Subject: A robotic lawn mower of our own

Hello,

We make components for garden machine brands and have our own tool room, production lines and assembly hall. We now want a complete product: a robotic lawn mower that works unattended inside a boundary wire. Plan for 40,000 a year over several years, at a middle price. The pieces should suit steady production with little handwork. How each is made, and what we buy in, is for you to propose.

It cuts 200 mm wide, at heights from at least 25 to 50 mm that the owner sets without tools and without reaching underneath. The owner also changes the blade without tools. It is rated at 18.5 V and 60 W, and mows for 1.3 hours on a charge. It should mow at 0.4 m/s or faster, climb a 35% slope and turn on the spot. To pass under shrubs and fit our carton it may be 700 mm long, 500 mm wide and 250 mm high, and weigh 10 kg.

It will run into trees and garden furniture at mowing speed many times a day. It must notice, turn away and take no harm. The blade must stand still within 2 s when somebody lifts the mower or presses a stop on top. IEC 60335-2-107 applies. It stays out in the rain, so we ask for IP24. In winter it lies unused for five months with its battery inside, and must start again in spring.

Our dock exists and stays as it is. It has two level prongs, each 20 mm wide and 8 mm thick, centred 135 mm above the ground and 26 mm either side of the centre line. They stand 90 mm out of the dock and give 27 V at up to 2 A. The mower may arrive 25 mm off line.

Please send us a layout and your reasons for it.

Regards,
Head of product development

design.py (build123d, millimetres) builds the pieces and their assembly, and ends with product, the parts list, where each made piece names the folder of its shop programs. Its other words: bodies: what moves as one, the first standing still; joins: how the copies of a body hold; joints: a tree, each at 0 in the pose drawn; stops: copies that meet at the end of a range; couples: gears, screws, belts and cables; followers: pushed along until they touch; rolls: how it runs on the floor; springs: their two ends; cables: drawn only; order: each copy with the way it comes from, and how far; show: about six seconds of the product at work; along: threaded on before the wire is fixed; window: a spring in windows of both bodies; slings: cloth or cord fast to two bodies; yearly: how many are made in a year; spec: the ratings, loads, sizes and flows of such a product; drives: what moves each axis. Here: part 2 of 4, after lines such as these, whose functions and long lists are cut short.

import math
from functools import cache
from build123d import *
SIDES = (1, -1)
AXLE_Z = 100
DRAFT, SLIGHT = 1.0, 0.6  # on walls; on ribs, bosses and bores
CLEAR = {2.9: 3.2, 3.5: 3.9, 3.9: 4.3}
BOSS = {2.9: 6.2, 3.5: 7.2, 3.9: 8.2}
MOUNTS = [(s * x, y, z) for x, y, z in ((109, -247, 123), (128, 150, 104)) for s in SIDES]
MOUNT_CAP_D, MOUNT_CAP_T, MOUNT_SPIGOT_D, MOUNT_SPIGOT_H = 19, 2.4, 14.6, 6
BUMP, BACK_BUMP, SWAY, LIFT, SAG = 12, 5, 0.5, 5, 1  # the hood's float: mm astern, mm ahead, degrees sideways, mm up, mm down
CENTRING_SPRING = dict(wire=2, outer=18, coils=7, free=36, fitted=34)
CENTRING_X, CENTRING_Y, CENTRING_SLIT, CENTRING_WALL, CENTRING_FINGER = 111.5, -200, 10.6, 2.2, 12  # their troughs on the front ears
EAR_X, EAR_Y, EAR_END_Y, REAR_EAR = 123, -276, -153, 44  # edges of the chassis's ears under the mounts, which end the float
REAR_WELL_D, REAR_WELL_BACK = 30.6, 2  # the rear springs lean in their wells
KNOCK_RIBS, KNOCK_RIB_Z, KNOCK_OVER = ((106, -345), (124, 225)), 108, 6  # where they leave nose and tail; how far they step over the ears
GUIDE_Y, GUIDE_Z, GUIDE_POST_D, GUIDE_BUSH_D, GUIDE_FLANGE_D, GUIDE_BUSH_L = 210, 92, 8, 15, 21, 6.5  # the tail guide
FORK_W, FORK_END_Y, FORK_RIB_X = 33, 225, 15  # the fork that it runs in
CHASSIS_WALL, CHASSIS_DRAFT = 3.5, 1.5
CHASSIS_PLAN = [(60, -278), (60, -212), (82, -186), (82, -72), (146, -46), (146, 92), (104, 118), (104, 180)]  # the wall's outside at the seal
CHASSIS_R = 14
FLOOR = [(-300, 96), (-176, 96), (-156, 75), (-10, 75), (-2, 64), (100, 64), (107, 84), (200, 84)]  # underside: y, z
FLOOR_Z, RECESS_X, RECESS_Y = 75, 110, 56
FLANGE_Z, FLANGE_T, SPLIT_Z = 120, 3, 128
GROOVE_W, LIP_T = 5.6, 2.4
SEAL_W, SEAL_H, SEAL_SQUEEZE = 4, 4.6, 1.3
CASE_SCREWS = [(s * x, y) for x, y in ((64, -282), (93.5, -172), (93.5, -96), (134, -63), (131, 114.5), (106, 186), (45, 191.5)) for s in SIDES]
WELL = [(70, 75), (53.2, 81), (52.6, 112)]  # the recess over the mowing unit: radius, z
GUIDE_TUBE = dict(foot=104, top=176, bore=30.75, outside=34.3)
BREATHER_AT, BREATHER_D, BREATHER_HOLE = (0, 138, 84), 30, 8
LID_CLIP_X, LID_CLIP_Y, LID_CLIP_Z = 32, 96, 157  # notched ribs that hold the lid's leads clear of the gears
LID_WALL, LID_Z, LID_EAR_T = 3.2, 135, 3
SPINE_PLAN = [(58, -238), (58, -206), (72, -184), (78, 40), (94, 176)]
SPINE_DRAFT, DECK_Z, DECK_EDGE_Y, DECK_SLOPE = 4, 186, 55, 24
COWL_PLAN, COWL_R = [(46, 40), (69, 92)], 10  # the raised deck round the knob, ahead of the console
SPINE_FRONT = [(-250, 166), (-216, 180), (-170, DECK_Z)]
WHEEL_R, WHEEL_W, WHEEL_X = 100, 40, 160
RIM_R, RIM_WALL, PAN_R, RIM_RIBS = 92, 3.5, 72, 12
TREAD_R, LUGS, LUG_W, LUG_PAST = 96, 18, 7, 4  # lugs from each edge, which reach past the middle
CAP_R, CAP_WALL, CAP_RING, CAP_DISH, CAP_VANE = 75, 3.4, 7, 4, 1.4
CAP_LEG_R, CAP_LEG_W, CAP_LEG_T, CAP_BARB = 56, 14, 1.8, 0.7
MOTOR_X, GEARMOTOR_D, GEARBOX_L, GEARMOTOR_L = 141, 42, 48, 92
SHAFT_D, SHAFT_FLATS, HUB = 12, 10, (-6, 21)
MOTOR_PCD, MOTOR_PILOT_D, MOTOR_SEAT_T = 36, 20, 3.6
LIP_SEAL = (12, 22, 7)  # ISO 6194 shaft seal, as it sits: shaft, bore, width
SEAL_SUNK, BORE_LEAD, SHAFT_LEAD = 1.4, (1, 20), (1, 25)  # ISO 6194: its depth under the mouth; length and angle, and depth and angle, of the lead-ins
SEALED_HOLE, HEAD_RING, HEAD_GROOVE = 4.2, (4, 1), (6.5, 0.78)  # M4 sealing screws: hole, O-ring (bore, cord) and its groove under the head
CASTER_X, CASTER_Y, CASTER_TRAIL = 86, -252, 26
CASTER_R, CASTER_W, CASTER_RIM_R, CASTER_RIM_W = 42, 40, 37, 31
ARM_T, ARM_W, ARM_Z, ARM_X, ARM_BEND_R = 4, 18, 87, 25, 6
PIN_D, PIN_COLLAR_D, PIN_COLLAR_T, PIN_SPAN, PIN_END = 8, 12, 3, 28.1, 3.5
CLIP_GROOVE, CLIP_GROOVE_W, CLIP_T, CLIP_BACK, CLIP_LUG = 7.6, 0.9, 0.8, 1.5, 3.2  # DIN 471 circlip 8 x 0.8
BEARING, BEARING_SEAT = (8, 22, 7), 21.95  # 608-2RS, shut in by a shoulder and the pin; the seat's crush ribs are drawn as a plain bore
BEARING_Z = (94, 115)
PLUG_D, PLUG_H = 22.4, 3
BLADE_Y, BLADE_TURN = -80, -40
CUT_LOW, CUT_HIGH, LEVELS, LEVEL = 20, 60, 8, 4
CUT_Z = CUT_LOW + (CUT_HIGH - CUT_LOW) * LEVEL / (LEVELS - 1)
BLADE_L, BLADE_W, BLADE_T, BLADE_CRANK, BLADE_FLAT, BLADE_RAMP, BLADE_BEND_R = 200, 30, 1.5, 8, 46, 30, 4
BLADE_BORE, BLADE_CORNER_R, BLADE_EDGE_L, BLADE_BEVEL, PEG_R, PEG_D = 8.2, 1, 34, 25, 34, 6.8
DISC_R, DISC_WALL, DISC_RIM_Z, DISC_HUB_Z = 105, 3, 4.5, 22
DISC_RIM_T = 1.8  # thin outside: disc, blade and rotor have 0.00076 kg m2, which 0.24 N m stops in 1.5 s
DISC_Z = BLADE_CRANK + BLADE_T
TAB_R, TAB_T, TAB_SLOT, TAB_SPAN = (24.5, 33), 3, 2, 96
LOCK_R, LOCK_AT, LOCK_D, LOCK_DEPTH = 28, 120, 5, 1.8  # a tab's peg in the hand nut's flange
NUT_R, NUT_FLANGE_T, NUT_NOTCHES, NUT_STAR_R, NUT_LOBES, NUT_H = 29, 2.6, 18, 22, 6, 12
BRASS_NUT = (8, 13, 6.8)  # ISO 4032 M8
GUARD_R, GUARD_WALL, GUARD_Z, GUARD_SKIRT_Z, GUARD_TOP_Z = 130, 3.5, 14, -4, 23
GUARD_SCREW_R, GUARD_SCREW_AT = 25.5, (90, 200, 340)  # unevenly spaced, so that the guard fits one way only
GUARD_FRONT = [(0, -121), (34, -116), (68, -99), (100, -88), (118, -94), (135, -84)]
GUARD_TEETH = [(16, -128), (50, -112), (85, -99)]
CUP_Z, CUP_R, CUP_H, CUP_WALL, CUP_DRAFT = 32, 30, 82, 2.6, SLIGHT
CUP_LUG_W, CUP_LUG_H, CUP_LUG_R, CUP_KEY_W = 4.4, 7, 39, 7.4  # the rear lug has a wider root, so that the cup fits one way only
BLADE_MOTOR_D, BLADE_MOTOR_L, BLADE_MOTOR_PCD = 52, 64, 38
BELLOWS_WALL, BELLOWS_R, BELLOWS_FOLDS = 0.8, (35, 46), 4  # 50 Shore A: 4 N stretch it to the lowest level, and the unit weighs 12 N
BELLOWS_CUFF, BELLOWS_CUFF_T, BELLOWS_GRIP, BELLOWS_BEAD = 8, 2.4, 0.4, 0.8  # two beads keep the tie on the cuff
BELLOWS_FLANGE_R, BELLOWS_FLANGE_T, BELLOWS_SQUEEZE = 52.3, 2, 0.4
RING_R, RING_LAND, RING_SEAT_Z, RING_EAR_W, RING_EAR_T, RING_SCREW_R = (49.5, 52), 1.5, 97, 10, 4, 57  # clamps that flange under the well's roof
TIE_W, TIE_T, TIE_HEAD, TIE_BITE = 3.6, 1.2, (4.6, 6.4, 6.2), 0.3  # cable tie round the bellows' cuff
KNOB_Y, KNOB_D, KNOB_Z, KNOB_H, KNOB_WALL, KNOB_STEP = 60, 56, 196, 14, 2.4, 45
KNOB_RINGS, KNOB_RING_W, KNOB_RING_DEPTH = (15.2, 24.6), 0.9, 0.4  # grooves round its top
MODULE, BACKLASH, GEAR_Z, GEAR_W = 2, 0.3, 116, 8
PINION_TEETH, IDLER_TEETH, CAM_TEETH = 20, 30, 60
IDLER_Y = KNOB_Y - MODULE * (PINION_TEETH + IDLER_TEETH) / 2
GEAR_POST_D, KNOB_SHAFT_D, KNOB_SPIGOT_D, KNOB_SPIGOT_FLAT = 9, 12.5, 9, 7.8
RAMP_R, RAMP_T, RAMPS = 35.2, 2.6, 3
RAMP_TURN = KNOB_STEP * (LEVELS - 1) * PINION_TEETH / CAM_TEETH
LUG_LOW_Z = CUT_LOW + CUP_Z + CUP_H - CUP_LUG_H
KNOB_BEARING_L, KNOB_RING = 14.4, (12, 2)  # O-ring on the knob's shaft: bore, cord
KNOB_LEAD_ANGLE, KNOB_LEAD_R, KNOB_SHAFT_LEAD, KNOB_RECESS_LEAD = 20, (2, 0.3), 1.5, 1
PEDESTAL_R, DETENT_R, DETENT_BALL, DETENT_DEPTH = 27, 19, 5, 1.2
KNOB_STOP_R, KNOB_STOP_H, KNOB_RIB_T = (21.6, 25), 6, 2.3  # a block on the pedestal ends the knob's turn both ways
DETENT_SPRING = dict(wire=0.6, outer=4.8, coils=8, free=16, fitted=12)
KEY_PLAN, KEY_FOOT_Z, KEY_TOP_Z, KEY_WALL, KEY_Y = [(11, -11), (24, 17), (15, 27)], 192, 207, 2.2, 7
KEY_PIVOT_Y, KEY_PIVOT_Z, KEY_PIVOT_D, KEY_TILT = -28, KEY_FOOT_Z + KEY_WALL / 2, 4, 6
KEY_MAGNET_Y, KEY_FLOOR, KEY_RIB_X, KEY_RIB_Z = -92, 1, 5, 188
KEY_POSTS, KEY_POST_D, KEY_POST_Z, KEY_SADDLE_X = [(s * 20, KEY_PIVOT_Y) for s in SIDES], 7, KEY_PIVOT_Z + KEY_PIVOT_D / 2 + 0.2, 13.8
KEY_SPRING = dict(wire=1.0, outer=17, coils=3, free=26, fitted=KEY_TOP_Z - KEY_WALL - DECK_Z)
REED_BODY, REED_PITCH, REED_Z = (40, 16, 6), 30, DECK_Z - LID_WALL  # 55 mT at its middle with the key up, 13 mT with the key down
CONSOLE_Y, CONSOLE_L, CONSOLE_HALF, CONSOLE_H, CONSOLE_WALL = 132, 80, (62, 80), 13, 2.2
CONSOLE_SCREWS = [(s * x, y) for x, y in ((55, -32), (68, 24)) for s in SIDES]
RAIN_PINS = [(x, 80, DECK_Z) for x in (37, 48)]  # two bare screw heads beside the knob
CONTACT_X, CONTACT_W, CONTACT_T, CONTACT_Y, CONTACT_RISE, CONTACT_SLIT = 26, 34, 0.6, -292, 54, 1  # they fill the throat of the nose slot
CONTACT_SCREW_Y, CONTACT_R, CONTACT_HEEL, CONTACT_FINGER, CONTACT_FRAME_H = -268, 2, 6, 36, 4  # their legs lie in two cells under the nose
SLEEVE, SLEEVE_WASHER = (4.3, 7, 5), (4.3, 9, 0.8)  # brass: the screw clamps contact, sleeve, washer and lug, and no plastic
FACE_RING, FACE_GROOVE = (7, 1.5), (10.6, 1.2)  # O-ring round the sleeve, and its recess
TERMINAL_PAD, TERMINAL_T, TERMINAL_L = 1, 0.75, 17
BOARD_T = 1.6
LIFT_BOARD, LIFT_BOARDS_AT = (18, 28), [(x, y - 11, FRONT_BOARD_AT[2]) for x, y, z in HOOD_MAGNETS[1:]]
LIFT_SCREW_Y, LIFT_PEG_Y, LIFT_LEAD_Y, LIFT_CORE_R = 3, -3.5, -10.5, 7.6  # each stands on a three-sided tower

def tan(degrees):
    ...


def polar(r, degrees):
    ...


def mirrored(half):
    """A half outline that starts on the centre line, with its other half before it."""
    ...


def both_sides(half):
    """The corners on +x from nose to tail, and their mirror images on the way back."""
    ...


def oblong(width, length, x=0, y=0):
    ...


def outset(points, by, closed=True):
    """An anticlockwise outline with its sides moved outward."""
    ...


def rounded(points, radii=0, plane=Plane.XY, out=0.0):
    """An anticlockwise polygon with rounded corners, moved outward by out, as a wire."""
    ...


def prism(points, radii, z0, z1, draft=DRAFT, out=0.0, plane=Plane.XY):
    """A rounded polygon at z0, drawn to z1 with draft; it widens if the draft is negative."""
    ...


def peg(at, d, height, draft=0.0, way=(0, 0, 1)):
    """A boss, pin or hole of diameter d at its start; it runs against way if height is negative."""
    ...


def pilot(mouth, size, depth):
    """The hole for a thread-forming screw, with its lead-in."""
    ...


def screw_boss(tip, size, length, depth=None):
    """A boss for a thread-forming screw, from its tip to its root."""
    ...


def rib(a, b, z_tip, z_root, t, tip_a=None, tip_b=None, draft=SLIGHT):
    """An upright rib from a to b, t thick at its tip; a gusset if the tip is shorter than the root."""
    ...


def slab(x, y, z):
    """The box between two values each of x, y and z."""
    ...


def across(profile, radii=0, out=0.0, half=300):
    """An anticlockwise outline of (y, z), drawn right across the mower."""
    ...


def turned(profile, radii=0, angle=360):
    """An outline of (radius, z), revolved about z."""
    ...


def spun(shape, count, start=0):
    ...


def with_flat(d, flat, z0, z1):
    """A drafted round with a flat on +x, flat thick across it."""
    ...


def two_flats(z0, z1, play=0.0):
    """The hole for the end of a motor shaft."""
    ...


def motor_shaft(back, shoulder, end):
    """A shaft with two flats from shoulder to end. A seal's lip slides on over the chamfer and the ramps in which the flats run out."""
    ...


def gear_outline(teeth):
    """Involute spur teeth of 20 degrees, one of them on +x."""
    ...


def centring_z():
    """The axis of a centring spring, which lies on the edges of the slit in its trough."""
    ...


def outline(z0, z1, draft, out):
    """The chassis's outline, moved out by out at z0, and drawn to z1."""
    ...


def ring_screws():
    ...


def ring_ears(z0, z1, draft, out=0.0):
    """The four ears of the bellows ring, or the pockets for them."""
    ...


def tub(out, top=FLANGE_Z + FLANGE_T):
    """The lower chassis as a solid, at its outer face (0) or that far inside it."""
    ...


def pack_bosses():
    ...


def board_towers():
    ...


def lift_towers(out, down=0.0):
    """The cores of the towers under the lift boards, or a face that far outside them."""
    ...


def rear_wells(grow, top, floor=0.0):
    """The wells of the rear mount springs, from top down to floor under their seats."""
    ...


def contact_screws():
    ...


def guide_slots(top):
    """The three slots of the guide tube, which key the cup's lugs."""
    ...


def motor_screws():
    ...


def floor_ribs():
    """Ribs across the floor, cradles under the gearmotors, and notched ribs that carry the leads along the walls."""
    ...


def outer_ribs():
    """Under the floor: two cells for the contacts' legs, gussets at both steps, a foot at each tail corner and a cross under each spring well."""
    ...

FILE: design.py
def make_lower_chassis():
    wall, deck = CHASSIS_WALL, FLANGE_Z + FLANGE_T
    rim, roof = GROOVE_W + LIP_T, WELL[-1][1] + wall
    tube_at = Pos(0, BLADE_Y)
    with BuildPart() as shell:
        add(tub(0))
        add(outline(FLANGE_Z, SPLIT_Z, DRAFT, rim))
        # Ears for the casters and the hood mounts, and bosses for the case screws
        for s in SIDES:
            (x, y, _), (rear_x, rear_y, _) = MOUNTS[0], MOUNTS[2]
            ear = oblong(EAR_X - 58, EAR_END_Y - EAR_Y, s * (EAR_X + 58) / 2, (EAR_END_Y + EAR_Y) / 2)
            add(prism(ear, (6, 6, 0, 0) if s > 0 else (0, 0, 6, 6), FLANGE_Z, deck))
            # The apron that the hood's pad meets, braced against the caster's tower, and the trough of a centring spring
            pad_x, length, inside = KNOCK_RIBS[0][0], CENTRING_SPRING["fitted"], CENTRING_SPRING["outer"] + 0.6
            add([rib((s * 52, EAR_Y + 1.25), (s * (EAR_X - 6), EAR_Y + 1.25), KNOCK_RIB_Z, FLANGE_Z + 1, 2.2),
                 rib((s * pad_x, EAR_Y + 1.5), (s * (CASTER_X + 9), CASTER_Y - 10), KNOCK_RIB_Z + 0.5, FLANGE_Z + 1, 2.2)])
            window, top = oblong(inside, length, s * CENTRING_X, CENTRING_Y), centring_z() + CENTRING_SPRING["outer"] / 2
            add(prism(window, 0, deck - 1, top, SLIGHT, CENTRING_WALL - 0.2).cut(prism(window, 0, deck, top + 1, -SLIGHT)))
            slit = oblong(CENTRING_SLIT, length + 2 * CENTRING_FINGER + BUMP + BACK_BUMP + 5, s * CENTRING_X, CENTRING_Y + (BUMP - BACK_BUMP) / 2)
            add(prism(slit, 1.5, FLANGE_Z, top + 1, -SLIGHT, -0.03), mode=Mode.SUBTRACT)
            add([peg((s * CASTER_X, CASTER_Y, FLANGE_Z + 1), BEARING[1] + 6.6, h, SLIGHT) for h in (SPLIT_Z - FLANGE_Z, BEARING_Z[0] - FLANGE_Z - 1)])
            for end_y in (CASTER_Y - 7, CASTER_Y + 7):
                add(rib((s * 57.5, end_y), (s * (CASTER_X - 11), end_y), 98, FLANGE_Z + 1, 2.2))
            add(rib((s * (CASTER_X + 11.6), y), (s * (x + 2), y), 100, FLANGE_Z + 1, 2.2, tip_b=(s * (CASTER_X + 16), y)))
            add(rib((s * (CASTER_X - 2), CASTER_Y + 12), (s * 71, -199), 98, FLANGE_Z + 1, 2.2))
            add(prism(oblong(REAR_EAR, REAR_EAR, s * (rear_x - 2), rear_y), (20, 20, 0, 0) if s > 0 else (0, 0, 20, 20), FLANGE_Z, deck))
        add(rear_wells(5.4, FLANGE_Z + 1, 3))
        add(rear_wells(0, deck + 0.01), mode=Mode.SUBTRACT)
        add(outer_ribs())
        add([peg((x, y, z - 1), MOUNT_SPIGOT_D, MOUNT_SPIGOT_H + 1, SLIGHT) for x, y, z in MOUNTS])
        add([peg((x, y, z + MOUNT_SPIGOT_H), MOUNT_SPIGOT_D - 4, -MOUNT_SPIGOT_H, SLIGHT) for x, y, z in MOUNTS], mode=Mode.SUBTRACT)
        add([peg((x + s * 10.5, y + REAR_WELL_BACK, z), 4, -3) for x, y, z in MOUNTS[2:] for s in SIDES], mode=Mode.SUBTRACT)  # drains
        add([peg((x, y, FLANGE_Z), BOSS[3.9] + 0.3, h, DRAFT) for x, y in CASE_SCREWS for h in (SPLIT_Z - FLANGE_Z, -7)])
        add([pilot((x, y, SPLIT_Z), 3.9, -15) for x, y in CASE_SCREWS], mode=Mode.SUBTRACT)
        # Seal groove
        add(outline(deck, SPLIT_Z + 1, -DRAFT, GROOVE_W).cut(outline(deck, SPLIT_Z + 1, DRAFT, 0.1)), mode=Mode.SUBTRACT)
        # Bearing seats of the casters
        seat, mouth = (BEARING_SEAT / 2, BEARING_Z[1]), (PLUG_D / 2, SPLIT_Z + 1)
        upper_seat = [(0, seat[1]), seat, (seat[0], seat[1] + BEARING[2] - 0.5), (mouth[0], mouth[1] - PLUG_H), mouth, (0, mouth[1])]
        for s in SIDES:
            at = (s * CASTER_X, CASTER_Y)
            add([peg((*at, BEARING_Z[0]), BEARING_SEAT, BEARING[2]), turned(upper_seat).moved(Pos(*at)),
                 peg((*at, BEARING_Z[0]), BEARING[1] - 2.4, 30, -SLIGHT),
                 peg((*at, BEARING_Z[0]), BEARING[1] + 1, 0.6, 45)], mode=Mode.SUBTRACT)
        # Fork for the hood's tail guide, between two cheeks as deep as the wall: it carries the mower when that is lifted by its tail
        tail, middle = CHASSIS_PLAN[-1][1], GUIDE_Z - FLANGE_T / 2
        root = tail + rim + 0.4
        add(prism(oblong(FORK_W, FORK_END_Y - root - 1.6, 0, (FORK_END_Y + root + 1.6) / 2), (0, 2, 2, 0), GUIDE_Z, GUIDE_Z - FLANGE_T))
        for x in (s * FORK_RIB_X for s in SIDES):
            add([rib((x, tail - 3), (x, root), FLOOR[-1][1] + 0.5, FLANGE_Z + 1, 2.6),
                 rib((x, root - 3), (x, FORK_END_Y - 3), FLOOR[-1][1] + 0.6, middle, 2.55, tip_b=(x, root + 6)),
                 rib((x, root - 3), (x, FORK_END_Y - 3), FLANGE_Z - 0.5, middle, 2.07, tip_b=(x, root + 1.5))])
        with BuildSketch(Plane.XY.offset(GUIDE_Z)):
            with Locations((0, GUIDE_Y + BUMP - BACK_BUMP / 2)):
                SlotCenterToCenter(2 * BUMP + BACK_BUMP + 1, GUIDE_BUSH_D + 0.4, rotation=90)
        extrude(amount=-FLANGE_T, mode=Mode.SUBTRACT)
        # Hollow towers under the boards, and the room inside
        towers, side = board_towers(), motor_screws()[0][0]
        pads = [slab((s * MOTOR_X, s * 150), (k * side - 3.5, k * side + 3.5), (60, AXLE_Z + side + 4)) for s in SIDES for k in SIDES]
        bosses = [screw_boss(tip, 3.5, -40, 11.5) for tip in pack_bosses()]
        bosses += [peg((x, BLADE_Y + y, RING_SEAT_Z + 12), BOSS[3.5], -12, -SLIGHT) for x, y in ring_screws()]
        bosses += [peg((x, y, z + SLEEVE[2]), SLEEVE_WASHER[1] + 1.5, -SLEEVE[2], -DRAFT) for x, y, z in contact_screws()]
        add(tub(-wall, SPLIT_Z + 1).cut(*pads, *bosses, *floor_ribs(), *lift_towers(3), *[peg(top, 20, -35, -3) for top in towers]), mode=Mode.SUBTRACT)
        add([pilot((x, BLADE_Y + y, RING_SEAT_Z), 3.5, 10) for x, y in ring_screws()], mode=Mode.SUBTRACT)
        add([peg(at, *hole) for at in contact_screws() for hole in ((SLEEVE[1] + 0.1, SLEEVE[2]), FACE_GROOVE)], mode=Mode.SUBTRACT)
        add(lift_towers(0, wall), mode=Mode.SUBTRACT)
        for x, y, z in LIFT_BOARDS_AT:
            add([screw_boss((x, y + LIFT_SCREW_Y, z), 2.9, -10.5, 10), peg((x, y + LIFT_PEG_Y, z), 4.2, -10.5, -SLIGHT),
                 peg((x, y + LIFT_PEG_Y, z), CLEAR[2.9] - 0.2, BOARD_T + 1, 3)])
        add([peg((x, y, z - wall), 20 - 2 * wall + 0.4, -30, -3) for x, y, z in towers], mode=Mode.SUBTRACT)
        add(peg(Vector(pack_bosses()[0]) - (0, 0, 14), 4, -24, -DRAFT), mode=Mode.SUBTRACT)
        add([screw_boss((x, y, z + 10), 2.9, -10.5, 10) for x, y, z in towers])
        # Guide tube for the motor cup, with the pad that the cam gear turns on
        foot, top, bore, outside = GUIDE_TUBE.values()
        add(tube_at * turned([(0, foot), (outside - 1.2, foot), (outside - 0.9, foot + 0.8), (outside - 0.8, roof - 1), (outside + 5, roof - 1),
                              (outside + 5, GEAR_Z),
                              (outside, GEAR_Z), (outside - (top - GEAR_Z) * tan(CUP_DRAFT), top), (0, top)]))
        add([peg((0, BLADE_Y, foot), 2 * bore, top - foot, -CUP_DRAFT), *[tube_at * slot for slot in guide_slots(top)]], mode=Mode.SUBTRACT)
        # Posts of idler and pinion
        for y, root, tip in ((IDLER_Y, FLOOR_Z + 1, GEAR_Z + GEAR_W + 2.6), (KNOB_Y, 65, GEAR_Z + GEAR_W)):
            add([peg((0, y, GEAR_Z), GEAR_POST_D + 4, root - GEAR_Z, -DRAFT), peg((0, y, GEAR_Z), GEAR_POST_D, tip - GEAR_Z, SLIGHT)])
            add([peg((0, y, GEAR_Z - wall), GEAR_POST_D - 1.4, -55, -DRAFT), pilot((0, y, tip), 3.9, GEAR_Z - tip - 1)], mode=Mode.SUBTRACT)
        # Seats of the gearmotors
        for s in SIDES:
            way, face = (s, 0, 0), (s * MOTOR_X, 0, AXLE_Z)
            seat = (s * (MOTOR_X + MOTOR_SEAT_T), 0, AXLE_Z)
            depth, (lead_in, angle) = LIP_SEAL[2] + SEAL_SUNK, BORE_LEAD
            add(peg((s * (MOTOR_X + 2), 0, AXLE_Z), LIP_SEAL[1] + 5.4, MOTOR_SEAT_T + depth - 2, DRAFT, way))
            add([peg(face, MOTOR_PILOT_D + 0.2, MOTOR_SEAT_T, 0, way), peg(seat, LIP_SEAL[1], depth, 0, way),
                 peg((seat[0] + s * (depth - lead_in), 0, AXLE_Z), LIP_SEAL[1], lead_in, -angle, way)], mode=Mode.SUBTRACT)
            add([peg((face[0], y, AXLE_Z + z), SEALED_HOLE, 8, 0, way) for y, z in motor_screws()], mode=Mode.SUBTRACT)
            add([peg((seat[0], y, AXLE_Z + z), 8.4, 3, 0, way) for y, z in motor_screws()], mode=Mode.SUBTRACT)
        add(peg(BREATHER_AT, BREATHER_HOLE, wall), mode=Mode.SUBTRACT)
    return shell.part


def make_housing_seal():
    """Lies in the lower chassis's groove, where the upper chassis's wall squeezes it."""
    middle = GROOVE_W / 2
    with BuildPart() as seal:
        with BuildSketch():
            add(Face(rounded(both_sides(CHASSIS_PLAN), CHASSIS_R, out=middle + SEAL_W / 2)))
            add(Face(rounded(both_sides(CHASSIS_PLAN), CHASSIS_R, out=middle - SEAL_W / 2)), mode=Mode.SUBTRACT)
        extrude(amount=SEAL_H, dir=(0, 0, 1))
    return seal.part


# The console's frame: on the sloping deck, y down the slope
CONSOLE = Location((0, CONSOLE_Y, DECK_Z - (CONSOLE_Y - DECK_EDGE_Y) * tan(DECK_SLOPE)), (-DECK_SLOPE, 0, 0))
LID_RIM_Z = FLANGE_Z + FLANGE_T + SEAL_H - SEAL_SQUEEZE


@cache
def lid(out, foot=LID_RIM_Z):
    """The upper chassis as a solid: a low lid, and a spine over battery and mowing unit that carries the controls."""
    low = outline(foot, LID_Z + out, 2, (GROOVE_W + LID_WALL) / 2 + out + (LID_RIM_Z - foot) * tan(2))
    side = [(SPINE_FRONT[0][0], 100), (200, 100), (200, DECK_Z - (200 - DECK_EDGE_Y) * tan(DECK_SLOPE)), (DECK_EDGE_Y, DECK_Z), *SPINE_FRONT[::-1]]
    spine = prism(both_sides(SPINE_PLAN), (12, 20, 20, 60, 10, 10, 60, 20, 20, 12), LID_Z - 6, 200, SPINE_DRAFT, out) & across(side, 0, out)
    cowl = prism(both_sides(COWL_PLAN), COWL_R, 160, DECK_Z + out, 5, out)
    pedestal = turned([(0, DECK_Z - 5), (PEDESTAL_R + 1 + out, DECK_Z - 5), (PEDESTAL_R + out, KNOB_Z - 0.4 + out), (0, KNOB_Z - 0.4 + out)]).moved(Pos(0,
        KNOB_Y))
    return low.fuse(spine, cowl, pedestal).solid()


def sensor_screws():
    return [(s * REED_PITCH / 2, KEY_MAGNET_Y, REED_Z) for s in SIDES]


def key_spring_seat(tip, root):
    """Two crossed ribs inside an end of the key's spring, which hold no water."""
    r = KEY_SPRING["outer"] / 2 - KEY_SPRING["wire"] - 0.3
    return [Pos(0, KEY_Y) * arm for arm in spun(rib((-0.5, 0), (r, 0), tip, root, 1.3, tip_b=(r - 0.6, 0)), 4)]


def make_upper_chassis():
    pedestal_top = KNOB_Z - 0.4
    ball_floor = KNOB_Z + DETENT_DEPTH - DETENT_BALL - DETENT_SPRING["fitted"]
    with BuildPart() as cover:
        add(lid(0))
        add([peg((x, y, SPLIT_Z), BOSS[3.9] + 8, LID_EAR_T, DRAFT) for x, y in CASE_SCREWS])
        add(lid(-LID_WALL, LID_RIM_Z - 1), mode=Mode.SUBTRACT)
        add([peg((x, y, SPLIT_Z), CLEAR[3.9], LID_EAR_T) for x, y in CASE_SCREWS], mode=Mode.SUBTRACT)
        # Bearing of the knob's shaft, the detent's pocket and the index mark
        add([peg((0, KNOB_Y, pedestal_top - 1), KNOB_SHAFT_D + 6.6, KNOB_Z - KNOB_BEARING_L - pedestal_top + 1, DRAFT),
             peg((0, KNOB_Y - DETENT_R, pedestal_top - 1), DETENT_BALL + 4.6, ball_floor - pedestal_top - 1, DRAFT)])
        add([peg((0, KNOB_Y, pedestal_top), KNOB_SHAFT_D + 0.3, -15, -SLIGHT),
             peg((0, KNOB_Y - DETENT_R, pedestal_top), DETENT_BALL + 0.4, ball_floor - pedestal_top, SLIGHT)], mode=Mode.SUBTRACT)
        # The O-ring's recess; a low rim carries its rounded lead-in
        gland, depth, mouth = KNOB_SHAFT_D / 2 + 0.86 * KNOB_RING[1], 1.3 * KNOB_RING[1], KNOB_RECESS_LEAD
        recess = [(0, -depth), (gland - depth * tan(SLIGHT), -depth), (gland, 0), (gland + mouth * tan(KNOB_LEAD_ANGLE), mouth), (gland + 3, mouth),
                  (gland + 3, mouth + 1), (0, mouth + 1)]
        add(peg((0, KNOB_Y, pedestal_top), 2 * gland + 4, mouth + 0.5, DRAFT))
        add(Pos(0, KNOB_Y, pedestal_top) * turned(recess, (0, 0, *KNOB_LEAD_R, 0, 0, 0)), mode=Mode.SUBTRACT)
        add(rib((0, KNOB_Y + PEDESTAL_R - 1), (0, KNOB_Y + PEDESTAL_R + 2.8), pedestal_top - 1, DECK_Z - 2, 1.4))
        inner, outer = KNOB_STOP_R
        half = KNOB_STEP / 2 - math.degrees((KNOB_RIB_T / 2 + 0.05) / inner)
        block = [polar(outer, 90 + half * k / 2) for k in range(-2, 3)] + [polar(inner, 90 - half * k / 2) for k in range(-2, 3)]
        add(Pos(0, KNOB_Y) * prism(block, 0, pedestal_top - 0.5, pedestal_top + KNOB_STOP_H, SLIGHT))
        # Top stops of the motor cup
        for x, y in (polar(CUP_R - 1.5, a) for a in (30, 150, 270)):
            add(peg((x, BLADE_Y + y, LUG_LOW_Z + CUT_HIGH - CUT_LOW + CUP_LUG_H + 0.3), 3.4, 10, -SLIGHT))
        # Posts, saddles and spring seat of the stop key, and the blind bosses of its sensor: the deck has no opening here
        add([peg((x, y, DECK_Z - 1), KEY_POST_D, h, SLIGHT) for x, y in KEY_POSTS for h in (KEY_POST_Z - DECK_Z + 1, KEY_POST_Z - DECK_Z - 14.5)])
        add([pilot((x, y, KEY_POST_Z), 3.5, -13.5) for x, y in KEY_POSTS], mode=Mode.SUBTRACT)
        notch = KEY_PIVOT_D / 2 + 0.15
        side = [(KEY_PIVOT_Y + y, z) for y, z in both_sides([(notch, KEY_PIVOT_Z - notch), (notch + 0.1, KEY_POST_Z + 1)])]
        saddles = [rib(*[(s * KEY_SADDLE_X, KEY_PIVOT_Y + k * 4.5) for k in SIDES], KEY_POST_Z, DECK_Z - 1, 2.4) for s in SIDES]
        add([saddle.cut(across(side, (notch - 0.1, 0, 0, notch - 0.1))) for saddle in saddles])
        add(key_spring_seat(DECK_Z + 3, DECK_Z - 1))
        add([peg((x, y, DECK_Z - 1), BOSS[2.9] + 0.2, 7.5, SLIGHT) for x, y, z in sensor_screws()])
        add([pilot(at, 2.9, 8) for at in sensor_screws()], mode=Mode.SUBTRACT)
        for x in (s * LID_CLIP_X for s in SIDES):
            clip = rib((x - 6, LID_CLIP_Y), (x + 6, LID_CLIP_Y), LID_CLIP_Z - 5, LID_CLIP_Z + 9, 1.8)
            add(clip.cut(prism(oblong(3.3, 6, x, LID_CLIP_Y), 0, LID_CLIP_Z + 2, LID_CLIP_Z - 6, -SLIGHT)))
        # Holes for the console, its lead and the rain pins
        d = CLEAR[3.5]
        for x, y, z in ((CONSOLE * Pos(*at, -LID_WALL / 2)).position for at in CONSOLE_SCREWS):
            add(prism(oblong(d, d + 1.1, x, y), d / 2 - 0.2, z - 3.5, z + 3.5, 0), mode=Mode.SUBTRACT)  # oval, since the pins draw upright
        add(prism(oblong(26, 22, 0, CONSOLE_Y + 3), 4, 140, 165, -DRAFT), mode=Mode.SUBTRACT)
        add([peg((x, y, z - LID_WALL - TERMINAL_PAD), 9, TERMINAL_PAD + 0.5, -DRAFT) for x, y, z in RAIN_PINS])
        add([peg(at, SEALED_HOLE, -5) for at in RAIN_PINS], mode=Mode.SUBTRACT)
    return cover.part


def make_charging_contact():
    """A sprung plate, slit into two fingers, that rises before the chassis's nose. Its own z points down."""
    t, reach, r = CONTACT_T, CONTACT_Y - CONTACT_SCREW_Y, CONTACT_R
    with BuildPart() as contact:
        with BuildSketch(Plane.YZ):
            add(Face(rounded([(CONTACT_HEEL, 0), (CONTACT_HEEL, t), (reach - t, t), (reach - t, -CONTACT_RISE), (reach, -CONTACT_RISE), (reach, 0)],
                             (0, 0, r + t, 0, 0, r))))
        extrude(amount=CONTACT_W / 2, both=True)
        fillet(contact.edges().filter_by(lambda edge: abs(edge.length - t) < 0.01), r)
        add(peg((0, 0, 0), SEALED_HOLE, t), mode=Mode.SUBTRACT)
        with BuildSketch(Plane.XZ.offset(-reach)):
            with Locations((0, -CONTACT_RISE)):
                SlotCenterToCenter(2 * CONTACT_FINGER, CONTACT_SLIT, rotation=90)
        extrude(amount=t, mode=Mode.SUBTRACT)
    return contact.part


# Wheel drives. A wheel's own z is its axle, from its inner face outward.

def rim_profile():
    w, t, r = WHEEL_W - 2, RIM_WALL, RIM_R
    slope = tan(DRAFT) * w
    return [(0, HUB[0]), (SHAFT_D / 2 + 3.1, HUB[0]), (SHAFT_D / 2 + 3.3, 0), (PAN_R + t - slope, 0), (PAN_R + t, w - t), (r - t - slope, w - t),
            (r - t, 1), (r, 1), (r - slope, w), (PAN_R, w), (PAN_R - slope, t),
            (SHAFT_D / 2 + 3.3, t), (SHAFT_D / 2 + 3, HUB[1]), (0, HUB[1])]


@cache
def make_wheel_rim():
    with BuildPart() as rim:
        with BuildSketch(Plane.XZ):
            Polygon(*rim_profile(), align=None)
        revolve(axis=Axis.Z)
        add(spun(rib((SHAFT_D / 2 + 2, 0), (PAN_R + 1.5, 0), HUB[1] - 1, 1, 1.8), RIM_RIBS, 180 / RIM_RIBS))
        add([two_flats(*HUB, 0.1), peg((0, 0, HUB[0]), SHAFT_D + 1.1, 0.6, 45) & slab((-SHAFT_FLATS / 2 - 0.05, SHAFT_FLATS / 2 + 0.05), (-9, 9), HUB)],
            mode=Mode.SUBTRACT)
        add(spun(slab((CAP_LEG_R - 2, CAP_LEG_R + CAP_LEG_T + 0.1), (-CAP_LEG_W / 2 - 0.5, CAP_LEG_W / 2 + 0.5), (0, RIM_WALL)), 2), mode=Mode.SUBTRACT)
    return rim.part


def make_tyre():
    """Moulded onto the rim, with cross lugs from either edge in turn."""
    middle, w = WHEEL_W / 2, WHEEL_W - 2
    lug = oblong(WHEEL_R - TREAD_R + 4, LUG_W, (WHEEL_R + TREAD_R) / 2 - 2)
    with BuildPart() as tyre:
        with BuildSketch(Plane.XZ):
            add(Face(rounded([(RIM_R, 1), (TREAD_R - 0.5, 1), (TREAD_R, middle), (TREAD_R - 0.5, WHEEL_W + 0.5), (CAP_R + 0.8, WHEEL_W + 0.5), (CAP_R + 0.5, w),
                              (RIM_R - tan(DRAFT) * w, w)], (0, 1.5, 0, 3, 0, 0, 0))))
        revolve(axis=Axis.Z)
        for start, (low, high) in enumerate(((4, middle + LUG_PAST), (middle - LUG_PAST, WHEEL_W - 3))):
            add(spun(prism(lug, 1.2, middle, low).fuse(prism(lug, 1.2, middle, high)), LUGS, start * 180 / LUGS))
    return tyre.part


def cap_dish(down):
    """The dished face of the wheel cap, as the solid under it."""
    top, ring = WHEEL_W + 0.5 - down, CAP_R - CAP_RING + 0.6 * down
    edges = [Edge.make_three_point_arc((0, 0, top - 1), (ring / 2, 0, top - 1.7), (ring - 3, 0, top - CAP_DISH))]
    corners = [(ring - 3, 0, top - CAP_DISH), (ring, 0, top), (CAP_R + 5, 0, top), (CAP_R + 5, 0, 20), (0, 0, 20), (0, 0, top - 1)]
    return Solid.revolve(Face(Wire(edges + list(map(Edge.make_line, corners, corners[1:])))), 360, Axis.Z)


def make_wheel_cap():
    seat, edge = WHEEL_W - 2, CAP_LEG_R + CAP_LEG_T
    with BuildSketch(Plane.XY.offset(seat - 12)) as vane:
        with BuildLine():
            ThreePointArc((10, -7), (38, -7), (57, 20))
            ThreePointArc((57, 20), (34, 12), (12, 13))
            Line((12, 13), (10, -7))
        make_face()
        fillet(vane.vertices(), 2)
    with BuildPart() as cap:
        add(peg((0, 0, seat - 7), 2 * PAN_R - 0.9, 7, -DRAFT).fuse(peg((0, 0, seat), 2 * CAP_R, 4, 2)) & cap_dish(0))
        add(peg((0, 0, seat - 8), 2 * PAN_R - 5.6, 20, DRAFT) & cap_dish(CAP_WALL), mode=Mode.SUBTRACT)
        # Three sickle-shaped hollows
        add([v.cut(cap_dish(CAP_VANE)) for v in spun(Solid.extrude(vane.sketch.face(), (0, 0, 20)), 3, 20)], mode=Mode.SUBTRACT)
        # Two legs snap behind the rim's web
        side = [(CAP_LEG_R, -3.2), (edge - 0.6, -3.2), (edge + CAP_BARB, -0.7), (edge + CAP_BARB, -0.1), (edge, -0.1), (edge, RIM_WALL - 0.7),
                (edge + CAP_BARB + 0.1, seat - 8), (edge + CAP_BARB + 0.2, seat), (CAP_LEG_R - 0.4, seat)]
        leg = Solid.extrude(Face(rounded(side, 0, Plane.XZ.offset(-20))), (0, -40, 0)) & prism(oblong(20, CAP_LEG_W, edge), 0, -4, seat, -SLIGHT)
        add(spun(leg & cap_dish(CAP_WALL - 0.5).fuse(peg((0, 0, -5), 2 * CAP_R, 26)), 2))
    return cap.part


def make_gearmotor():
    """Brushless motor and three-stage planetary gearbox; its face is z = 0."""
    with BuildPart() as case:
        add([peg((0, 0, 0), GEARMOTOR_D, -GEARBOX_L), peg((0, 0, -GEARBOX_L), GEARMOTOR_D - 1, GEARBOX_L - GEARMOTOR_L), peg((0, 0, 0), MOTOR_PILOT_D, 2.5)])
        chamfer(case.edges().filter_by(GeomType.CIRCLE).group_by(Axis.Z)[0], 2)
        add([peg((0, 0, 2.5), SHAFT_D + 0.1, -24), *[peg((x, y, 0), 4, -8) for x, y in motor_screws()]], mode=Mode.SUBTRACT)
    return case.part


def make_gearmotor_shaft():
    shoulder, end = (WHEEL_X - MOTOR_X + z for z in HUB)
    with BuildPart() as shaft:
        add(motor_shaft(-21.4, shoulder, end))
        add(peg((0, 0, end), 5, -14), mode=Mode.SUBTRACT)
    return shaft.part


def make_shaft_seal():
    r, outside, w = LIP_SEAL[0] / 2, LIP_SEAL[1] / 2, LIP_SEAL[2]
    with BuildPart() as seal:
        with BuildSketch(Plane.XZ):
            Polygon((r + 1.5, 0), (outside - 0.4, 0), (outside, 0.7), (outside, w - 0.7), (outside - 0.4, w), (outside - 1.6, w), (outside - 1.6, 2),
                    (r + 2.4, 2),
                    (r + 2.6, w - 0.6), (r + 1.4, w - 0.4), (r, w - 2), (r + 1.4, 2), (r, 0.6), align=None)
        revolve(axis=Axis.Z)
    return seal.part


# Casters. The arm's own origin is on the swivel axis, on the ground.

def arm_flat():
    """The arm's blank, and the middle of its bend: the swivel hole at the origin, the axle hole at the far end."""
    start, allowance = ARM_X - ARM_BEND_R, math.pi / 2 * (ARM_BEND_R + 0.43 * ARM_T)
    axle = (start + allowance + ARM_Z - ARM_BEND_R - CASTER_R, CASTER_TRAIL)
    return start + allowance / 2, start + allowance + 3, axle

def make_caster_arm():
    r, drop = ARM_W / 2, ARM_Z - ARM_BEND_R
    with BuildPart() as arm:
        with BuildSketch(Plane.XY.offset(ARM_Z)):
            Circle(r)
            Rectangle(ARM_X - ARM_BEND_R, ARM_W, align=(Align.MIN, Align.CENTER))
            Circle(PIN_D / 2, mode=Mode.SUBTRACT)
        extrude(amount=ARM_T)
        with BuildSketch(Plane.YZ.offset(ARM_X), mode=Mode.PRIVATE) as leg:
            with Locations((0, drop - 1.5)):
                Rectangle(ARM_W, 3)
            add(Face(rounded([(-r, drop - 3), *leg_flanks(r, (0, drop - 3), (CASTER_TRAIL, CASTER_R)), (r, drop - 3)])))
            with Locations((CASTER_TRAIL, CASTER_R)):
                Circle(r)
                Circle(PIN_D / 2, mode=Mode.SUBTRACT)
        extrude(leg.sketch, ARM_T, dir=(1, 0, 0))
        bend = Face(rounded(oblong(ARM_T, ARM_W, ARM_X + ARM_T / 2), 0, Plane.XY.offset(drop)))
        add(Solid.revolve(bend, 90, Axis((ARM_X - ARM_BEND_R, 0, drop), (0, -1, 0))))
    return arm.part


def leg_flanks(r, top, eye):
    """Where the leg's two straight edges, from the ends of its top, touch the eye."""
    touches = []
    for s in (-1, 1):
        to = Vector(top[0] + s * r - eye[0], top[1] - eye[1])
        turn = math.degrees(math.atan2(to.Y, to.X) - s * math.acos(r / to.length))
        touches.append(tuple(middle + out for middle, out in zip(eye, polar(r, turn))))
    return touches


def pin_profile(tail):
    """The caster pin from its collar up; tail closes it below."""
    r, collar, groove = PIN_D / 2, PIN_COLLAR_T, PIN_COLLAR_T + PIN_SPAN
    end = groove + CLIP_GROOVE_W + PIN_END
    return [*tail, (PIN_COLLAR_D / 2, 0), (PIN_COLLAR_D / 2, collar), (r, collar), (r, groove), (CLIP_GROOVE / 2, groove), (CLIP_GROOVE / 2, end - PIN_END),
            (r, end - PIN_END), (r, end - 0.6), (r - 0.6, end), (0, end)]


def make_caster_pin():
    """Swivel spindle and wheel axle alike, riveted into the arm."""
    r = PIN_D / 2
    with BuildPart() as pin:
        with BuildSketch(Plane.XZ):
            Polygon(*pin_profile([(0, -ARM_T - 1.6), (r + 0.7, -ARM_T - 1.6), (r + 1.5, -ARM_T - 0.6), (r + 1.5, -ARM_T), (r, -ARM_T), (r, 0)]), align=None)
        revolve(axis=Axis.Z)
    return pin.part


SPACER_L = BEARING_Z[1] - BEARING_Z[0] - BEARING[2]
HUB_BEARINGS = (ARM_X - PIN_COLLAR_T - 2 * BEARING[2] - SPACER_L, ARM_X - PIN_COLLAR_T - BEARING[2])


@cache
def make_caster_hub():
    """Runs on two 608 bearings, pressed in from either side."""
    half, r, seat = CASTER_RIM_W / 2, CASTER_RIM_R, BEARING_SEAT / 2
    low, high, (inner, outer) = HUB_BEARINGS[0], HUB_BEARINGS[1] + BEARING[2], (HUB_BEARINGS[0] + BEARING[2], HUB_BEARINGS[1])
    with BuildPart() as hub:
        with BuildSketch(Plane.XZ):
            Polygon((seat + 0.4, low), (seat + 2.6, low), (seat + 2.7, -1.5), (r - 3.2, -1.5), (r - 2.8, -half), (r - 0.4, -half), (r, 0),
                    (r - 0.4, half), (r - 2.8, half), (r - 3.2, 1.5), (seat + 2.7, 1.5), (seat + 2.4, high), (seat + 0.4, high), (seat, high - 0.5),
                    (seat, outer), (seat - 1, outer), (seat - 1.2, inner), (seat, inner), (seat, low + 0.5), align=None)
        revolve(axis=Axis.Z)
    return hub.part


def make_caster_tyre():
    half, r, rim = CASTER_W / 2, CASTER_RIM_R, CASTER_RIM_W / 2
    with BuildPart() as tyre:
        with BuildSketch(Plane.XZ):
            add(Face(rounded([(r - 2.5, -half), (CASTER_R - 1.2, -half), (CASTER_R + 0.07, 0), (CASTER_R - 1.2, half), (r - 2.5, half), (r - 2.6, rim),
                              (r - 0.4, rim), (r, 0), (r - 0.4, -rim), (r - 2.6, -rim)], (0, 6, 40, 6, 0, 0, 0, 0, 0, 0))))
        revolve(axis=Axis.Z)
    return tyre.part


def make_plug():
    """Closes the casters' bearing towers and the middle of the knob."""
    r = PLUG_D / 2
    with BuildPart() as plug:
        with BuildSketch(Plane.XZ):
            Polygon((0, -0.4), (r - 1.6, -0.4), (r - 1.5, -PLUG_H), (r - 0.4, -PLUG_H), (r + 0.25, 0.7 - PLUG_H), (r + 0.25, 0), (r + 1.5, 0),
                    (r + 1.4, 0.9), (0, 1.2), align=None)
        revolve(axis=Axis.Z)
    return plug.part


# Mowing unit. Its pieces' own origin is on the blade axis, level with the blade's edge.

def blade_side(up):
    """The blade's underside from the middle to a tip, or a face up above it."""
    run = BLADE_CRANK / tan(BLADE_RAMP)
    shift = up * tan(BLADE_RAMP / 2)
    return [(BLADE_FLAT - 2 + shift, BLADE_CRANK + up), (BLADE_FLAT - 2 + run + shift, up), (BLADE_L / 2 - 1, up)]


def make_blade():
    """Cranked bar, ground on both edges of both ends, since it runs either way."""
    under, over = blade_side(0), blade_side(BLADE_T)
    side = [(-x, z) for x, z in under[::-1]] + under + over[::-1] + [(-x, z) for x, z in over]
    inner, outer = BLADE_BEND_R, BLADE_BEND_R + BLADE_T
    with BuildPart() as blade:
        with BuildSketch(Plane.XZ):
            add(Face(rounded(side, (0, outer, inner, inner, outer, 0, 0, inner, outer, outer, inner, 0))))
        extrude(amount=BLADE_W / 2, both=True)
        fillet(blade.edges().filter_by(Axis.Z), BLADE_CORNER_R)
        add([peg((0, 0, 0), BLADE_BORE, 20), *spun(peg((PEG_R, 0, 0), PEG_D + 0.2, 20), 2)], mode=Mode.SUBTRACT)
        for s in SIDES:
            with BuildSketch(Plane.YZ.offset(BLADE_L / 2), mode=Mode.PRIVATE) as bevel:
                Polygon((s * BLADE_W / 2, 0), (s * BLADE_W / 2, 2), (s * (BLADE_W / 2 - 2 / tan(BLADE_BEVEL)), 2), align=None)
            add(spun(Solid.extrude(bevel.sketch.face(), (-BLADE_EDGE_L - 1, 0, 0)), 2), mode=Mode.SUBTRACT)
    return blade.part


def disc_under(up):
    return [(0, DISC_Z + up), (BLADE_FLAT + up * 0.15, DISC_Z + up), (BLADE_FLAT + 16 + up * 0.15, DISC_RIM_Z + up), (DISC_R, DISC_RIM_Z + up)]


def sector(r0, r1, z0, z1, start, span):
    """Part of a ring."""
    return turned([(r0, z0), (r1, z0), (r1, z1), (r0, z1)], 0, span).rotate(Axis.Z, start)


def make_carrier_disc():
    start, top, (inner, outer) = 90 - TAB_SPAN / 2, DISC_Z + DISC_WALL, TAB_R
    with BuildPart() as disc:
        with BuildSketch(Plane.XZ):
            Polygon(*disc_under(0), disc_under(DISC_RIM_T)[3], disc_under(DISC_RIM_T + 0.4)[2], disc_under(DISC_WALL)[1], (SHAFT_D / 2 + 3.1, top),
                    (SHAFT_D / 2 + 2.9, DISC_HUB_Z), (0, DISC_HUB_Z), align=None)
        revolve(axis=Axis.Z)
        add(spun(rib((SHAFT_D / 2 + 2, 0), (inner - TAB_SLOT - 1.5, 0), DISC_HUB_Z - 2, top - 1, 1.8, tip_b=(SHAFT_D / 2 + 5, 0)), 6))
        add(two_flats(0, DISC_HUB_Z, 0.1), mode=Mode.SUBTRACT)
        add(spun(peg((PEG_R, 0, DISC_Z + 1), PEG_D, -3.6).cut(peg((PEG_R, 0, DISC_Z), PEG_D - 3.4, -3)), 2))
        # Two spring tabs, freed by slots, whose pegs lock the hand nut. They give only upward, by their finger pads, so spinning can't open them
        tab = sector(inner, outer, DISC_Z, DISC_Z + TAB_T, start - 1, TAB_SPAN - 3)
        add(spun(sector(inner - TAB_SLOT, outer + TAB_SLOT, DISC_Z - 1, top + 1, start, TAB_SPAN).cut(tab), 2), mode=Mode.SUBTRACT)
        add(spun(peg((*polar(LOCK_R, LOCK_AT), DISC_Z + 1), LOCK_D, BLADE_CRANK - LOCK_DEPTH - DISC_Z - 1), 2))
        pad = [polar(NUT_R + 2.7, start + TAB_SPAN - back) for back in (17, 5)]
        add(spun(rib(*pad, BLADE_CRANK - NUT_FLANGE_T - 2.5, DISC_Z + 1, 2), 2))
    return disc.part


def make_hand_nut():
    """A star grip moulded round a brass nut; the pegs of the disc's tabs drop into the notches of its flange."""
    top, under, (thread, flats, height) = BLADE_CRANK, BLADE_CRANK - NUT_FLANGE_T, BRASS_NUT
    star = [polar(NUT_STAR_R + 2.5 if k % 2 == 0 else NUT_STAR_R - 6.5, 180 * k / NUT_LOBES) for k in range(2 * NUT_LOBES)]
    with BuildPart() as nut:
        with BuildSketch(Plane.XY.offset(under)):
            Circle(NUT_R)
            with PolarLocations(LOCK_R, NUT_NOTCHES):
                Circle(LOCK_D / 2 + 0.4, mode=Mode.SUBTRACT)
        extrude(amount=NUT_FLANGE_T)
        add(prism(star, 4, under, top - NUT_H).cut(prism(star, 4, under, top - NUT_H, -DRAFT, -2.4)))
        add(peg((0, 0, under), flats + 6.6, -height - 1.2, DRAFT))
        with BuildSketch(Plane.XY.offset(under)):
            RegularPolygon(flats / 2, 6, major_radius=False)
        extrude(amount=-height, mode=Mode.SUBTRACT)
        add([peg((0, 0, under), thread + 0.6, NUT_FLANGE_T), peg((0, 0, under - height), flats - 1, -2)], mode=Mode.SUBTRACT)
    return nut.part


def guard_body(out, foot=GUARD_SKIRT_Z):
    """The guard as a solid: round behind, straight along the sides, and running on past its front edge."""
    rings = []
    for z, r in ((foot, GUARD_R + (GUARD_SKIRT_Z - foot) * tan(12)), (GUARD_Z - 6 + 0.5 * out, GUARD_R - 2.7), (GUARD_Z + out, GUARD_R - 10 - 0.6 * out)):
        r += out
        corners = [(-r, 0, z), (-r, -150, z), (r, -150, z), (r, 0, z)]
        rings.append(Wire([Edge.make_three_point_arc(corners[3], (0, r, z), corners[0]), *map(Edge.make_line, corners, corners[1:])]))
    return Solid.make_loft(rings, ruled=True).fuse(turned([(0, GUARD_Z - 6), (74 + out / 4, GUARD_Z - 6), (68 + out / 4, GUARD_Z + out),
                                                           (36 + out / 4, GUARD_TOP_Z + out), (0, GUARD_TOP_Z + out)]))


def blade_motor_screws():
    return [polar(BLADE_MOTOR_PCD / 2, a) for a in range(45, 360, 90)]


def guard_screws():
    return [polar(GUARD_SCREW_R, a) for a in GUARD_SCREW_AT]


def make_guard():
    front = mirrored(GUARD_FRONT)
    with BuildPart() as guard:
        add(guard_body(0))
        add(guard_body(-GUARD_WALL, GUARD_SKIRT_Z - 1), mode=Mode.SUBTRACT)
        add(prism([*front, (front[-1][0], 140), (front[0][0], 140)], [0] + [14] * (len(front) - 2) + [0, 0, 0], GUARD_SKIRT_Z - 1, GUARD_TOP_Z + 1),
            mode=Mode.INTERSECT)
        # The comb that combs the grass up before the blade
        for x, y in GUARD_TEETH:
            back = -math.sqrt((DISC_R + 3.5) ** 2 - x * x)
            add([rib((s * x, y), (s * x, back), GUARD_SKIRT_Z, GUARD_Z, 3.2, tip_a=(s * x, y + 0.45 * (back - y))) for s in SIDES])
        add([peg((0, 0, GUARD_Z), LIP_SEAL[1] + 5.6, 20), *[peg((x, y, GUARD_Z), CLEAR[3.5], 20) for x, y in guard_screws()]], mode=Mode.SUBTRACT)
    return guard.part


def make_motor_cup():
    """The motor is screwed to its floor. The guard is centred by the seal's boss, and screwed to blind bosses."""
    floor, top, lean = CUP_Z + CUP_WALL, CUP_Z + CUP_H, CUP_H * tan(CUP_DRAFT)
    bore, mouth, spigot, (lead_in, angle) = LIP_SEAL[1] / 2, GUARD_TOP_Z - 2, MOTOR_PILOT_D / 2 + 0.1, BORE_LEAD
    entry, wider = CUP_Z - LIP_SEAL[2] - SEAL_SUNK, bore + lead_in * tan(angle)
    with BuildPart() as cup:
        with BuildSketch(Plane.XZ):
            Polygon((spigot, floor), (spigot, CUP_Z), (bore, CUP_Z), (bore, entry + lead_in), (wider, entry), (wider + 0.1, mouth), (bore + 2.2, mouth),
                    (bore + 2.55, mouth + 0.6), (bore + 2.7, CUP_Z),
                    (CUP_R - 0.8, CUP_Z), (CUP_R, CUP_Z + 0.8), (CUP_R + lean, top), (CUP_R + lean - CUP_WALL, top), (CUP_R - CUP_WALL, floor), align=None)
        revolve(axis=Axis.Z)
        add([peg((x, y, GUARD_TOP_Z), BOSS[3.5] - 0.1, CUP_Z + 0.5 - GUARD_TOP_Z, -SLIGHT) for x, y in guard_screws()])
        add([pilot((x, y, GUARD_TOP_Z), 3.5, 10.1) for x, y in guard_screws()], mode=Mode.SUBTRACT)
        add(prism(oblong(CUP_KEY_W, 4, 0, GUIDE_TUBE["outside"] - 3), 0, top, top - CUP_LUG_H + 2, SLIGHT))
        half = CUP_LUG_W / 2
        lug = rounded([(half - 0.05, top - CUP_LUG_H), (half + 0.05, top), (-half - 0.05, top), (0.05 - half, top - CUP_LUG_H)],
                      (half - 0.1, 0, 0, half - 0.1), Plane.YZ.offset(CUP_R - 1))
        add(spun(Solid.extrude(Face(lug), (CUP_LUG_R - CUP_R + 1, 0, 0)), RAMPS, 90))
        add([peg((x, y, CUP_Z), SEALED_HOLE, CUP_WALL) for x, y in blade_motor_screws()], mode=Mode.SUBTRACT)
    return cup.part


def bellows_line():
    """The bellows' inside, from its cuff on the cup up to its flange under the well's roof."""
    low, high = CUP_Z + (BELLOWS_CUFF + TIE_HEAD[2]) / 2, WELL[-1][1] - BELLOWS_FLANGE_T - CUT_Z
    cuff, half = CUP_R - BELLOWS_GRIP, (high - low) / (2 * BELLOWS_FOLDS - 1)
    folds = [(BELLOWS_R[k % 2], low + k * half) for k in range(1, 2 * BELLOWS_FOLDS)]
    return [(cuff, low - BELLOWS_CUFF), (cuff, low), *folds, (BELLOWS_R[1], high + BELLOWS_FLANGE_T)]


def make_bellows():
    inside = bellows_line()
    with BuildPart() as bellows:
        with BuildSketch(Plane.XZ):
            Polygon(*outset(inside, BELLOWS_WALL, closed=False), *inside[::-1], align=None)
            with Locations(inside[0]):
                Rectangle(BELLOWS_CUFF_T, BELLOWS_CUFF, align=Align.MIN)
                with Locations((0, 0), (0, BELLOWS_CUFF - BELLOWS_BEAD)):
                    Rectangle(BELLOWS_CUFF_T + BELLOWS_BEAD, BELLOWS_BEAD, align=Align.MIN)
            with Locations(inside[-2]):
                Rectangle(BELLOWS_FLANGE_R - BELLOWS_R[1], BELLOWS_FLANGE_T, align=Align.MIN)
        revolve(axis=Axis.Z)
    return bellows.part


def make_bellows_ring():
    """Slips over the folds, and squeezes the flange when its ears meet their seats. Its heights are the chassis's."""
    (inner, outer), foot, top = RING_R, RING_SEAT_Z - RING_EAR_T, WELL[-1][1] - BELLOWS_FLANGE_T + BELLOWS_SQUEEZE
    lean, edge = (top - foot) * tan(SLIGHT), (outer - inner - RING_LAND) / 2
    with BuildPart() as clamp:
        add(ring_ears(foot, RING_SEAT_Z, DRAFT))
        add(peg((0, 0, foot), 2 * inner + 2, RING_EAR_T), mode=Mode.SUBTRACT)
        with BuildSketch(Plane.XZ):
            Polygon((inner + lean, foot), (outer + lean, foot), (outer, top - 0.8), (outer - edge, top), (inner + edge, top), (inner, top - 0.8), align=None)
        revolve(axis=Axis.Z)
        add([peg((x, y, foot), CLEAR[3.5], RING_EAR_T, -SLIGHT) for x, y in ring_screws()], mode=Mode.SUBTRACT)
    return clamp.part


def make_cup_tie():
    """A cable tie drawn tight round the bellows' cuff; its tail is cut off."""
    r, z = bellows_line()[0][0] + BELLOWS_CUFF_T - TIE_BITE, CUP_Z + TIE_HEAD[2] / 2
    with BuildPart() as tie:
        with BuildSketch(Plane.XY.offset(z)):
            Circle(r + TIE_T)
            Circle(r, mode=Mode.SUBTRACT)
        extrude(amount=TIE_W / 2, both=True)
        with Locations((r + TIE_BITE + TIE_HEAD[0] / 2, 0, z)):
            Box(*TIE_HEAD)
    return tie.part


def make_blade_motor():
    face = CUP_Z + CUP_WALL
    with BuildPart() as case:
        add([peg((0, 0, face), BLADE_MOTOR_D, BLADE_MOTOR_L), peg((0, 0, face), MOTOR_PILOT_D, -2)])
        chamfer(case.edges().filter_by(GeomType.CIRCLE).sort_by(Axis.Z)[-1], 3)
        add([peg((0, 0, face - 2), SHAFT_D + 0.1, 42), *[peg((x, y, face), 4, 8) for x, y in blade_motor_screws()]], mode=Mode.SUBTRACT)
    return case.part


def make_blade_motor_shaft():
    """The hand nut clamps the blade on the shoulder under its flats."""
    with BuildPart() as shaft:
        add([motor_shaft(CUP_Z + CUP_WALL + 39.9, DISC_HUB_Z, DISC_Z), peg((0, 0, DISC_Z), BRASS_NUT[0], -13)])
    return shaft.part


# Height adjuster

def ramp_z(angle):
    """The ramp's face at its inner edge, angle along it from where the lug lies lowest."""
    rise = (CUT_HIGH - CUT_LOW) / RAMP_TURN
    slope = math.degrees(rise) / (RAMP_R - 0.2)
    return LUG_LOW_Z - GEAR_Z + CUP_LUG_W / 2 * (1 - math.hypot(1, slope)) + rise * angle


def make_cam_gear():
    """Three ramps on a drum carry the cup's lugs; the pegs left between them end the travel."""
    bore, root = GUIDE_TUBE["outside"] + 0.25, MODULE * (CAM_TEETH / 2 - 1.25)
    lug = math.degrees((CUP_LUG_W / 2 + 0.25) / RAMP_R)
    start, end, high = -lug - 0.3, RAMP_TURN + lug + 0.3, ramp_z(RAMP_TURN) + 5.5
    lean = (high - GEAR_W) * tan(CUP_DRAFT)
    inside, outside = RAMP_R + 0.2, RAMP_R + RAMP_T - 0.2
    with BuildPart() as gear:
        extrude(gear_outline(CAM_TEETH), GEAR_W, dir=(0, 0, 1))
        add([peg((0, 0, 0), 2 * bore, GEAR_W, SLIGHT), turned([(outside + lean + 0.2, 3), (root - 2.4, 3), (root - 2.2, GEAR_W),
            (outside + lean, GEAR_W)])], mode=Mode.SUBTRACT)
        add(spun(rib((RAMP_R + 1, 0), (root - 1, 0), GEAR_W - 1, 2, 1.8), 12))
        drum = turned([(inside - lean, GEAR_W), (outside + lean, GEAR_W), (outside, high), (inside, high)])
        sections = []
        for k in range(9):
            angle = start + (end - start) * k / 8
            leaning = Plane((RAMP_R + RAMP_T / 2, 0, ramp_z(angle)), (1, 0, 0), (0, -1, tan(0.7) * (k / 4 - 1)))
            sections.append(rounded(oblong(RAMP_T + 4, 70, 0, 35), 0, leaning).rotate(Axis.Z, angle))
        add(drum.cut(*spun(Solid.make_loft(sections), RAMPS)))
    return gear.part


def make_idler():
    """Its flange holds the cam gear and the pinion down."""
    root, bore = MODULE * (IDLER_TEETH / 2 - 1.25), GEAR_POST_D / 2 + 0.15
    with BuildPart() as gear:
        extrude(gear_outline(IDLER_TEETH), GEAR_W + 0.3, dir=(0, 0, 1))
        add(peg((0, 0, GEAR_W + 0.3), 2 * root + 14, 2))
        add([peg((0, 0, 0), 2 * bore, 12, SLIGHT), turned([(bore + 2.4, 0), (root - 2.4, 0), (root - 2.6, GEAR_W - 0.2), (bore + 2.6, GEAR_W - 0.2)])],
            mode=Mode.SUBTRACT)
    return gear.part


KNOB_SEAT = KNOB_Z + 1


def make_pinion():
    """Pinion and hollow knob shaft in one."""
    root, bore, seat = MODULE * (PINION_TEETH / 2 - 1.25), GEAR_POST_D / 2 + 0.15, KNOB_SEAT - GEAR_Z
    with BuildPart() as gear:
        extrude(gear_outline(PINION_TEETH), GEAR_W, dir=(0, 0, 1))
        # The shaft ends in a rounded lead-in, over which the O-ring slides on
        foot, land = (KNOB_SHAFT_D / 2 + down * tan(SLIGHT) for down in (seat - GEAR_W, KNOB_SHAFT_LEAD))
        shaft = [(0, GEAR_W), (foot, GEAR_W), (land, seat - KNOB_SHAFT_LEAD), (land - KNOB_SHAFT_LEAD * tan(KNOB_LEAD_ANGLE), seat), (0, seat)]
        add([turned(shaft, (0, 0, *KNOB_LEAD_R, 0)), with_flat(KNOB_SPIGOT_D, KNOB_SPIGOT_FLAT, seat, seat + 5.6)])
        # Ribs stiffen the shaft, and end under its bearing in the upper chassis
        add(spun(rib((KNOB_SHAFT_D / 2 - 1, 0), (KNOB_SHAFT_D / 2 + 2.8, 0), KNOB_Z - KNOB_BEARING_L - 0.3 - GEAR_Z, GEAR_W - 1, 1.2), 4, 45))
        add([peg((0, 0, 0), 2 * bore, seat - 2.6, SLIGHT), pilot((0, 0, seat + 5.6), 3.5, -9),
             turned([(bore + 2.4, 0), (root - 2.2, 0), (root - 2.4, GEAR_W - 2.6), (bore + 2.6, GEAR_W - 2.6)])], mode=Mode.SUBTRACT)
    return gear.part


def make_knob():
    r, t, plug = KNOB_D / 2, KNOB_WALL, PLUG_D / 2
    floor = KNOB_SEAT - KNOB_Z + 8
    with BuildPart() as knob:
        with BuildSketch(Plane.XZ):
            add(Face(rounded([(0, 1), (KNOB_SPIGOT_D / 2 + 2.2, 1), (KNOB_SPIGOT_D / 2 + 2.4, floor - 2), (plug + 2, floor - 2), (plug + 2.2, KNOB_H - t - 0.6),
                              (DETENT_R - 1.7, KNOB_H - t - 0.6), (DETENT_R - 1.5, 0), (DETENT_R + 1.5, 0), (DETENT_R + 1.7, KNOB_H - t - 0.6),
                              (r - t - 0.3, KNOB_H - t - 1), (r - t, 0), (r, 0),
                              (r - 0.5, KNOB_H - 1.2), (plug + 2, KNOB_H), (plug, KNOB_H), (plug, KNOB_H - PLUG_H), (plug - 0.2, floor), (0, floor)],
                             [0] * 12 + [3] + [0] * 5)))
        revolve(axis=Axis.Z)
        add([with_flat(KNOB_SPIGOT_D + 0.1, KNOB_SPIGOT_FLAT + 0.1, 1, floor - 2), peg((0, 0, 0), CLEAR[3.5], KNOB_H)], mode=Mode.SUBTRACT)
        add(rib(polar(DETENT_R + 1, 180 - KNOB_STEP / 2), polar(r - t + 0.6, 180 - KNOB_STEP / 2), 0.3, KNOB_H - t, KNOB_RIB_T))  # meets the stop block
        # A notch for the detent ball and a tick for each level, and flutes for the fingers
        with BuildSketch(Plane.YZ.offset(DETENT_R - 3), mode=Mode.PRIVATE) as notch:
            with Locations((0, DETENT_DEPTH - DETENT_BALL / 2 - 0.05)):
                Circle(DETENT_BALL / 2 + 0.05)
        add(spun(Solid.extrude(notch.sketch.face(), (6, 0, 0)), LEVELS), mode=Mode.SUBTRACT)
        add(spun(slab((r - 11, r - 4.5), (-0.6, 0.6), (KNOB_H - 1.3, KNOB_H)), LEVELS), mode=Mode.SUBTRACT)
        add(spun(peg((r + 1.6, 0, 2), 4.4, KNOB_H, -DRAFT), 3 * LEVELS, 7.5), mode=Mode.SUBTRACT)
        for at in KNOB_RINGS:
            z = KNOB_H - 1.2 * (at - plug - 2) / (r - plug - 2.5) - KNOB_RING_DEPTH
            add(turned([(at + u, v) for u, v in both_sides([(KNOB_RING_W / 2 - 0.1, z), (KNOB_RING_W / 2 + 0.3, z + 2)])]), mode=Mode.SUBTRACT)
    return knob.part
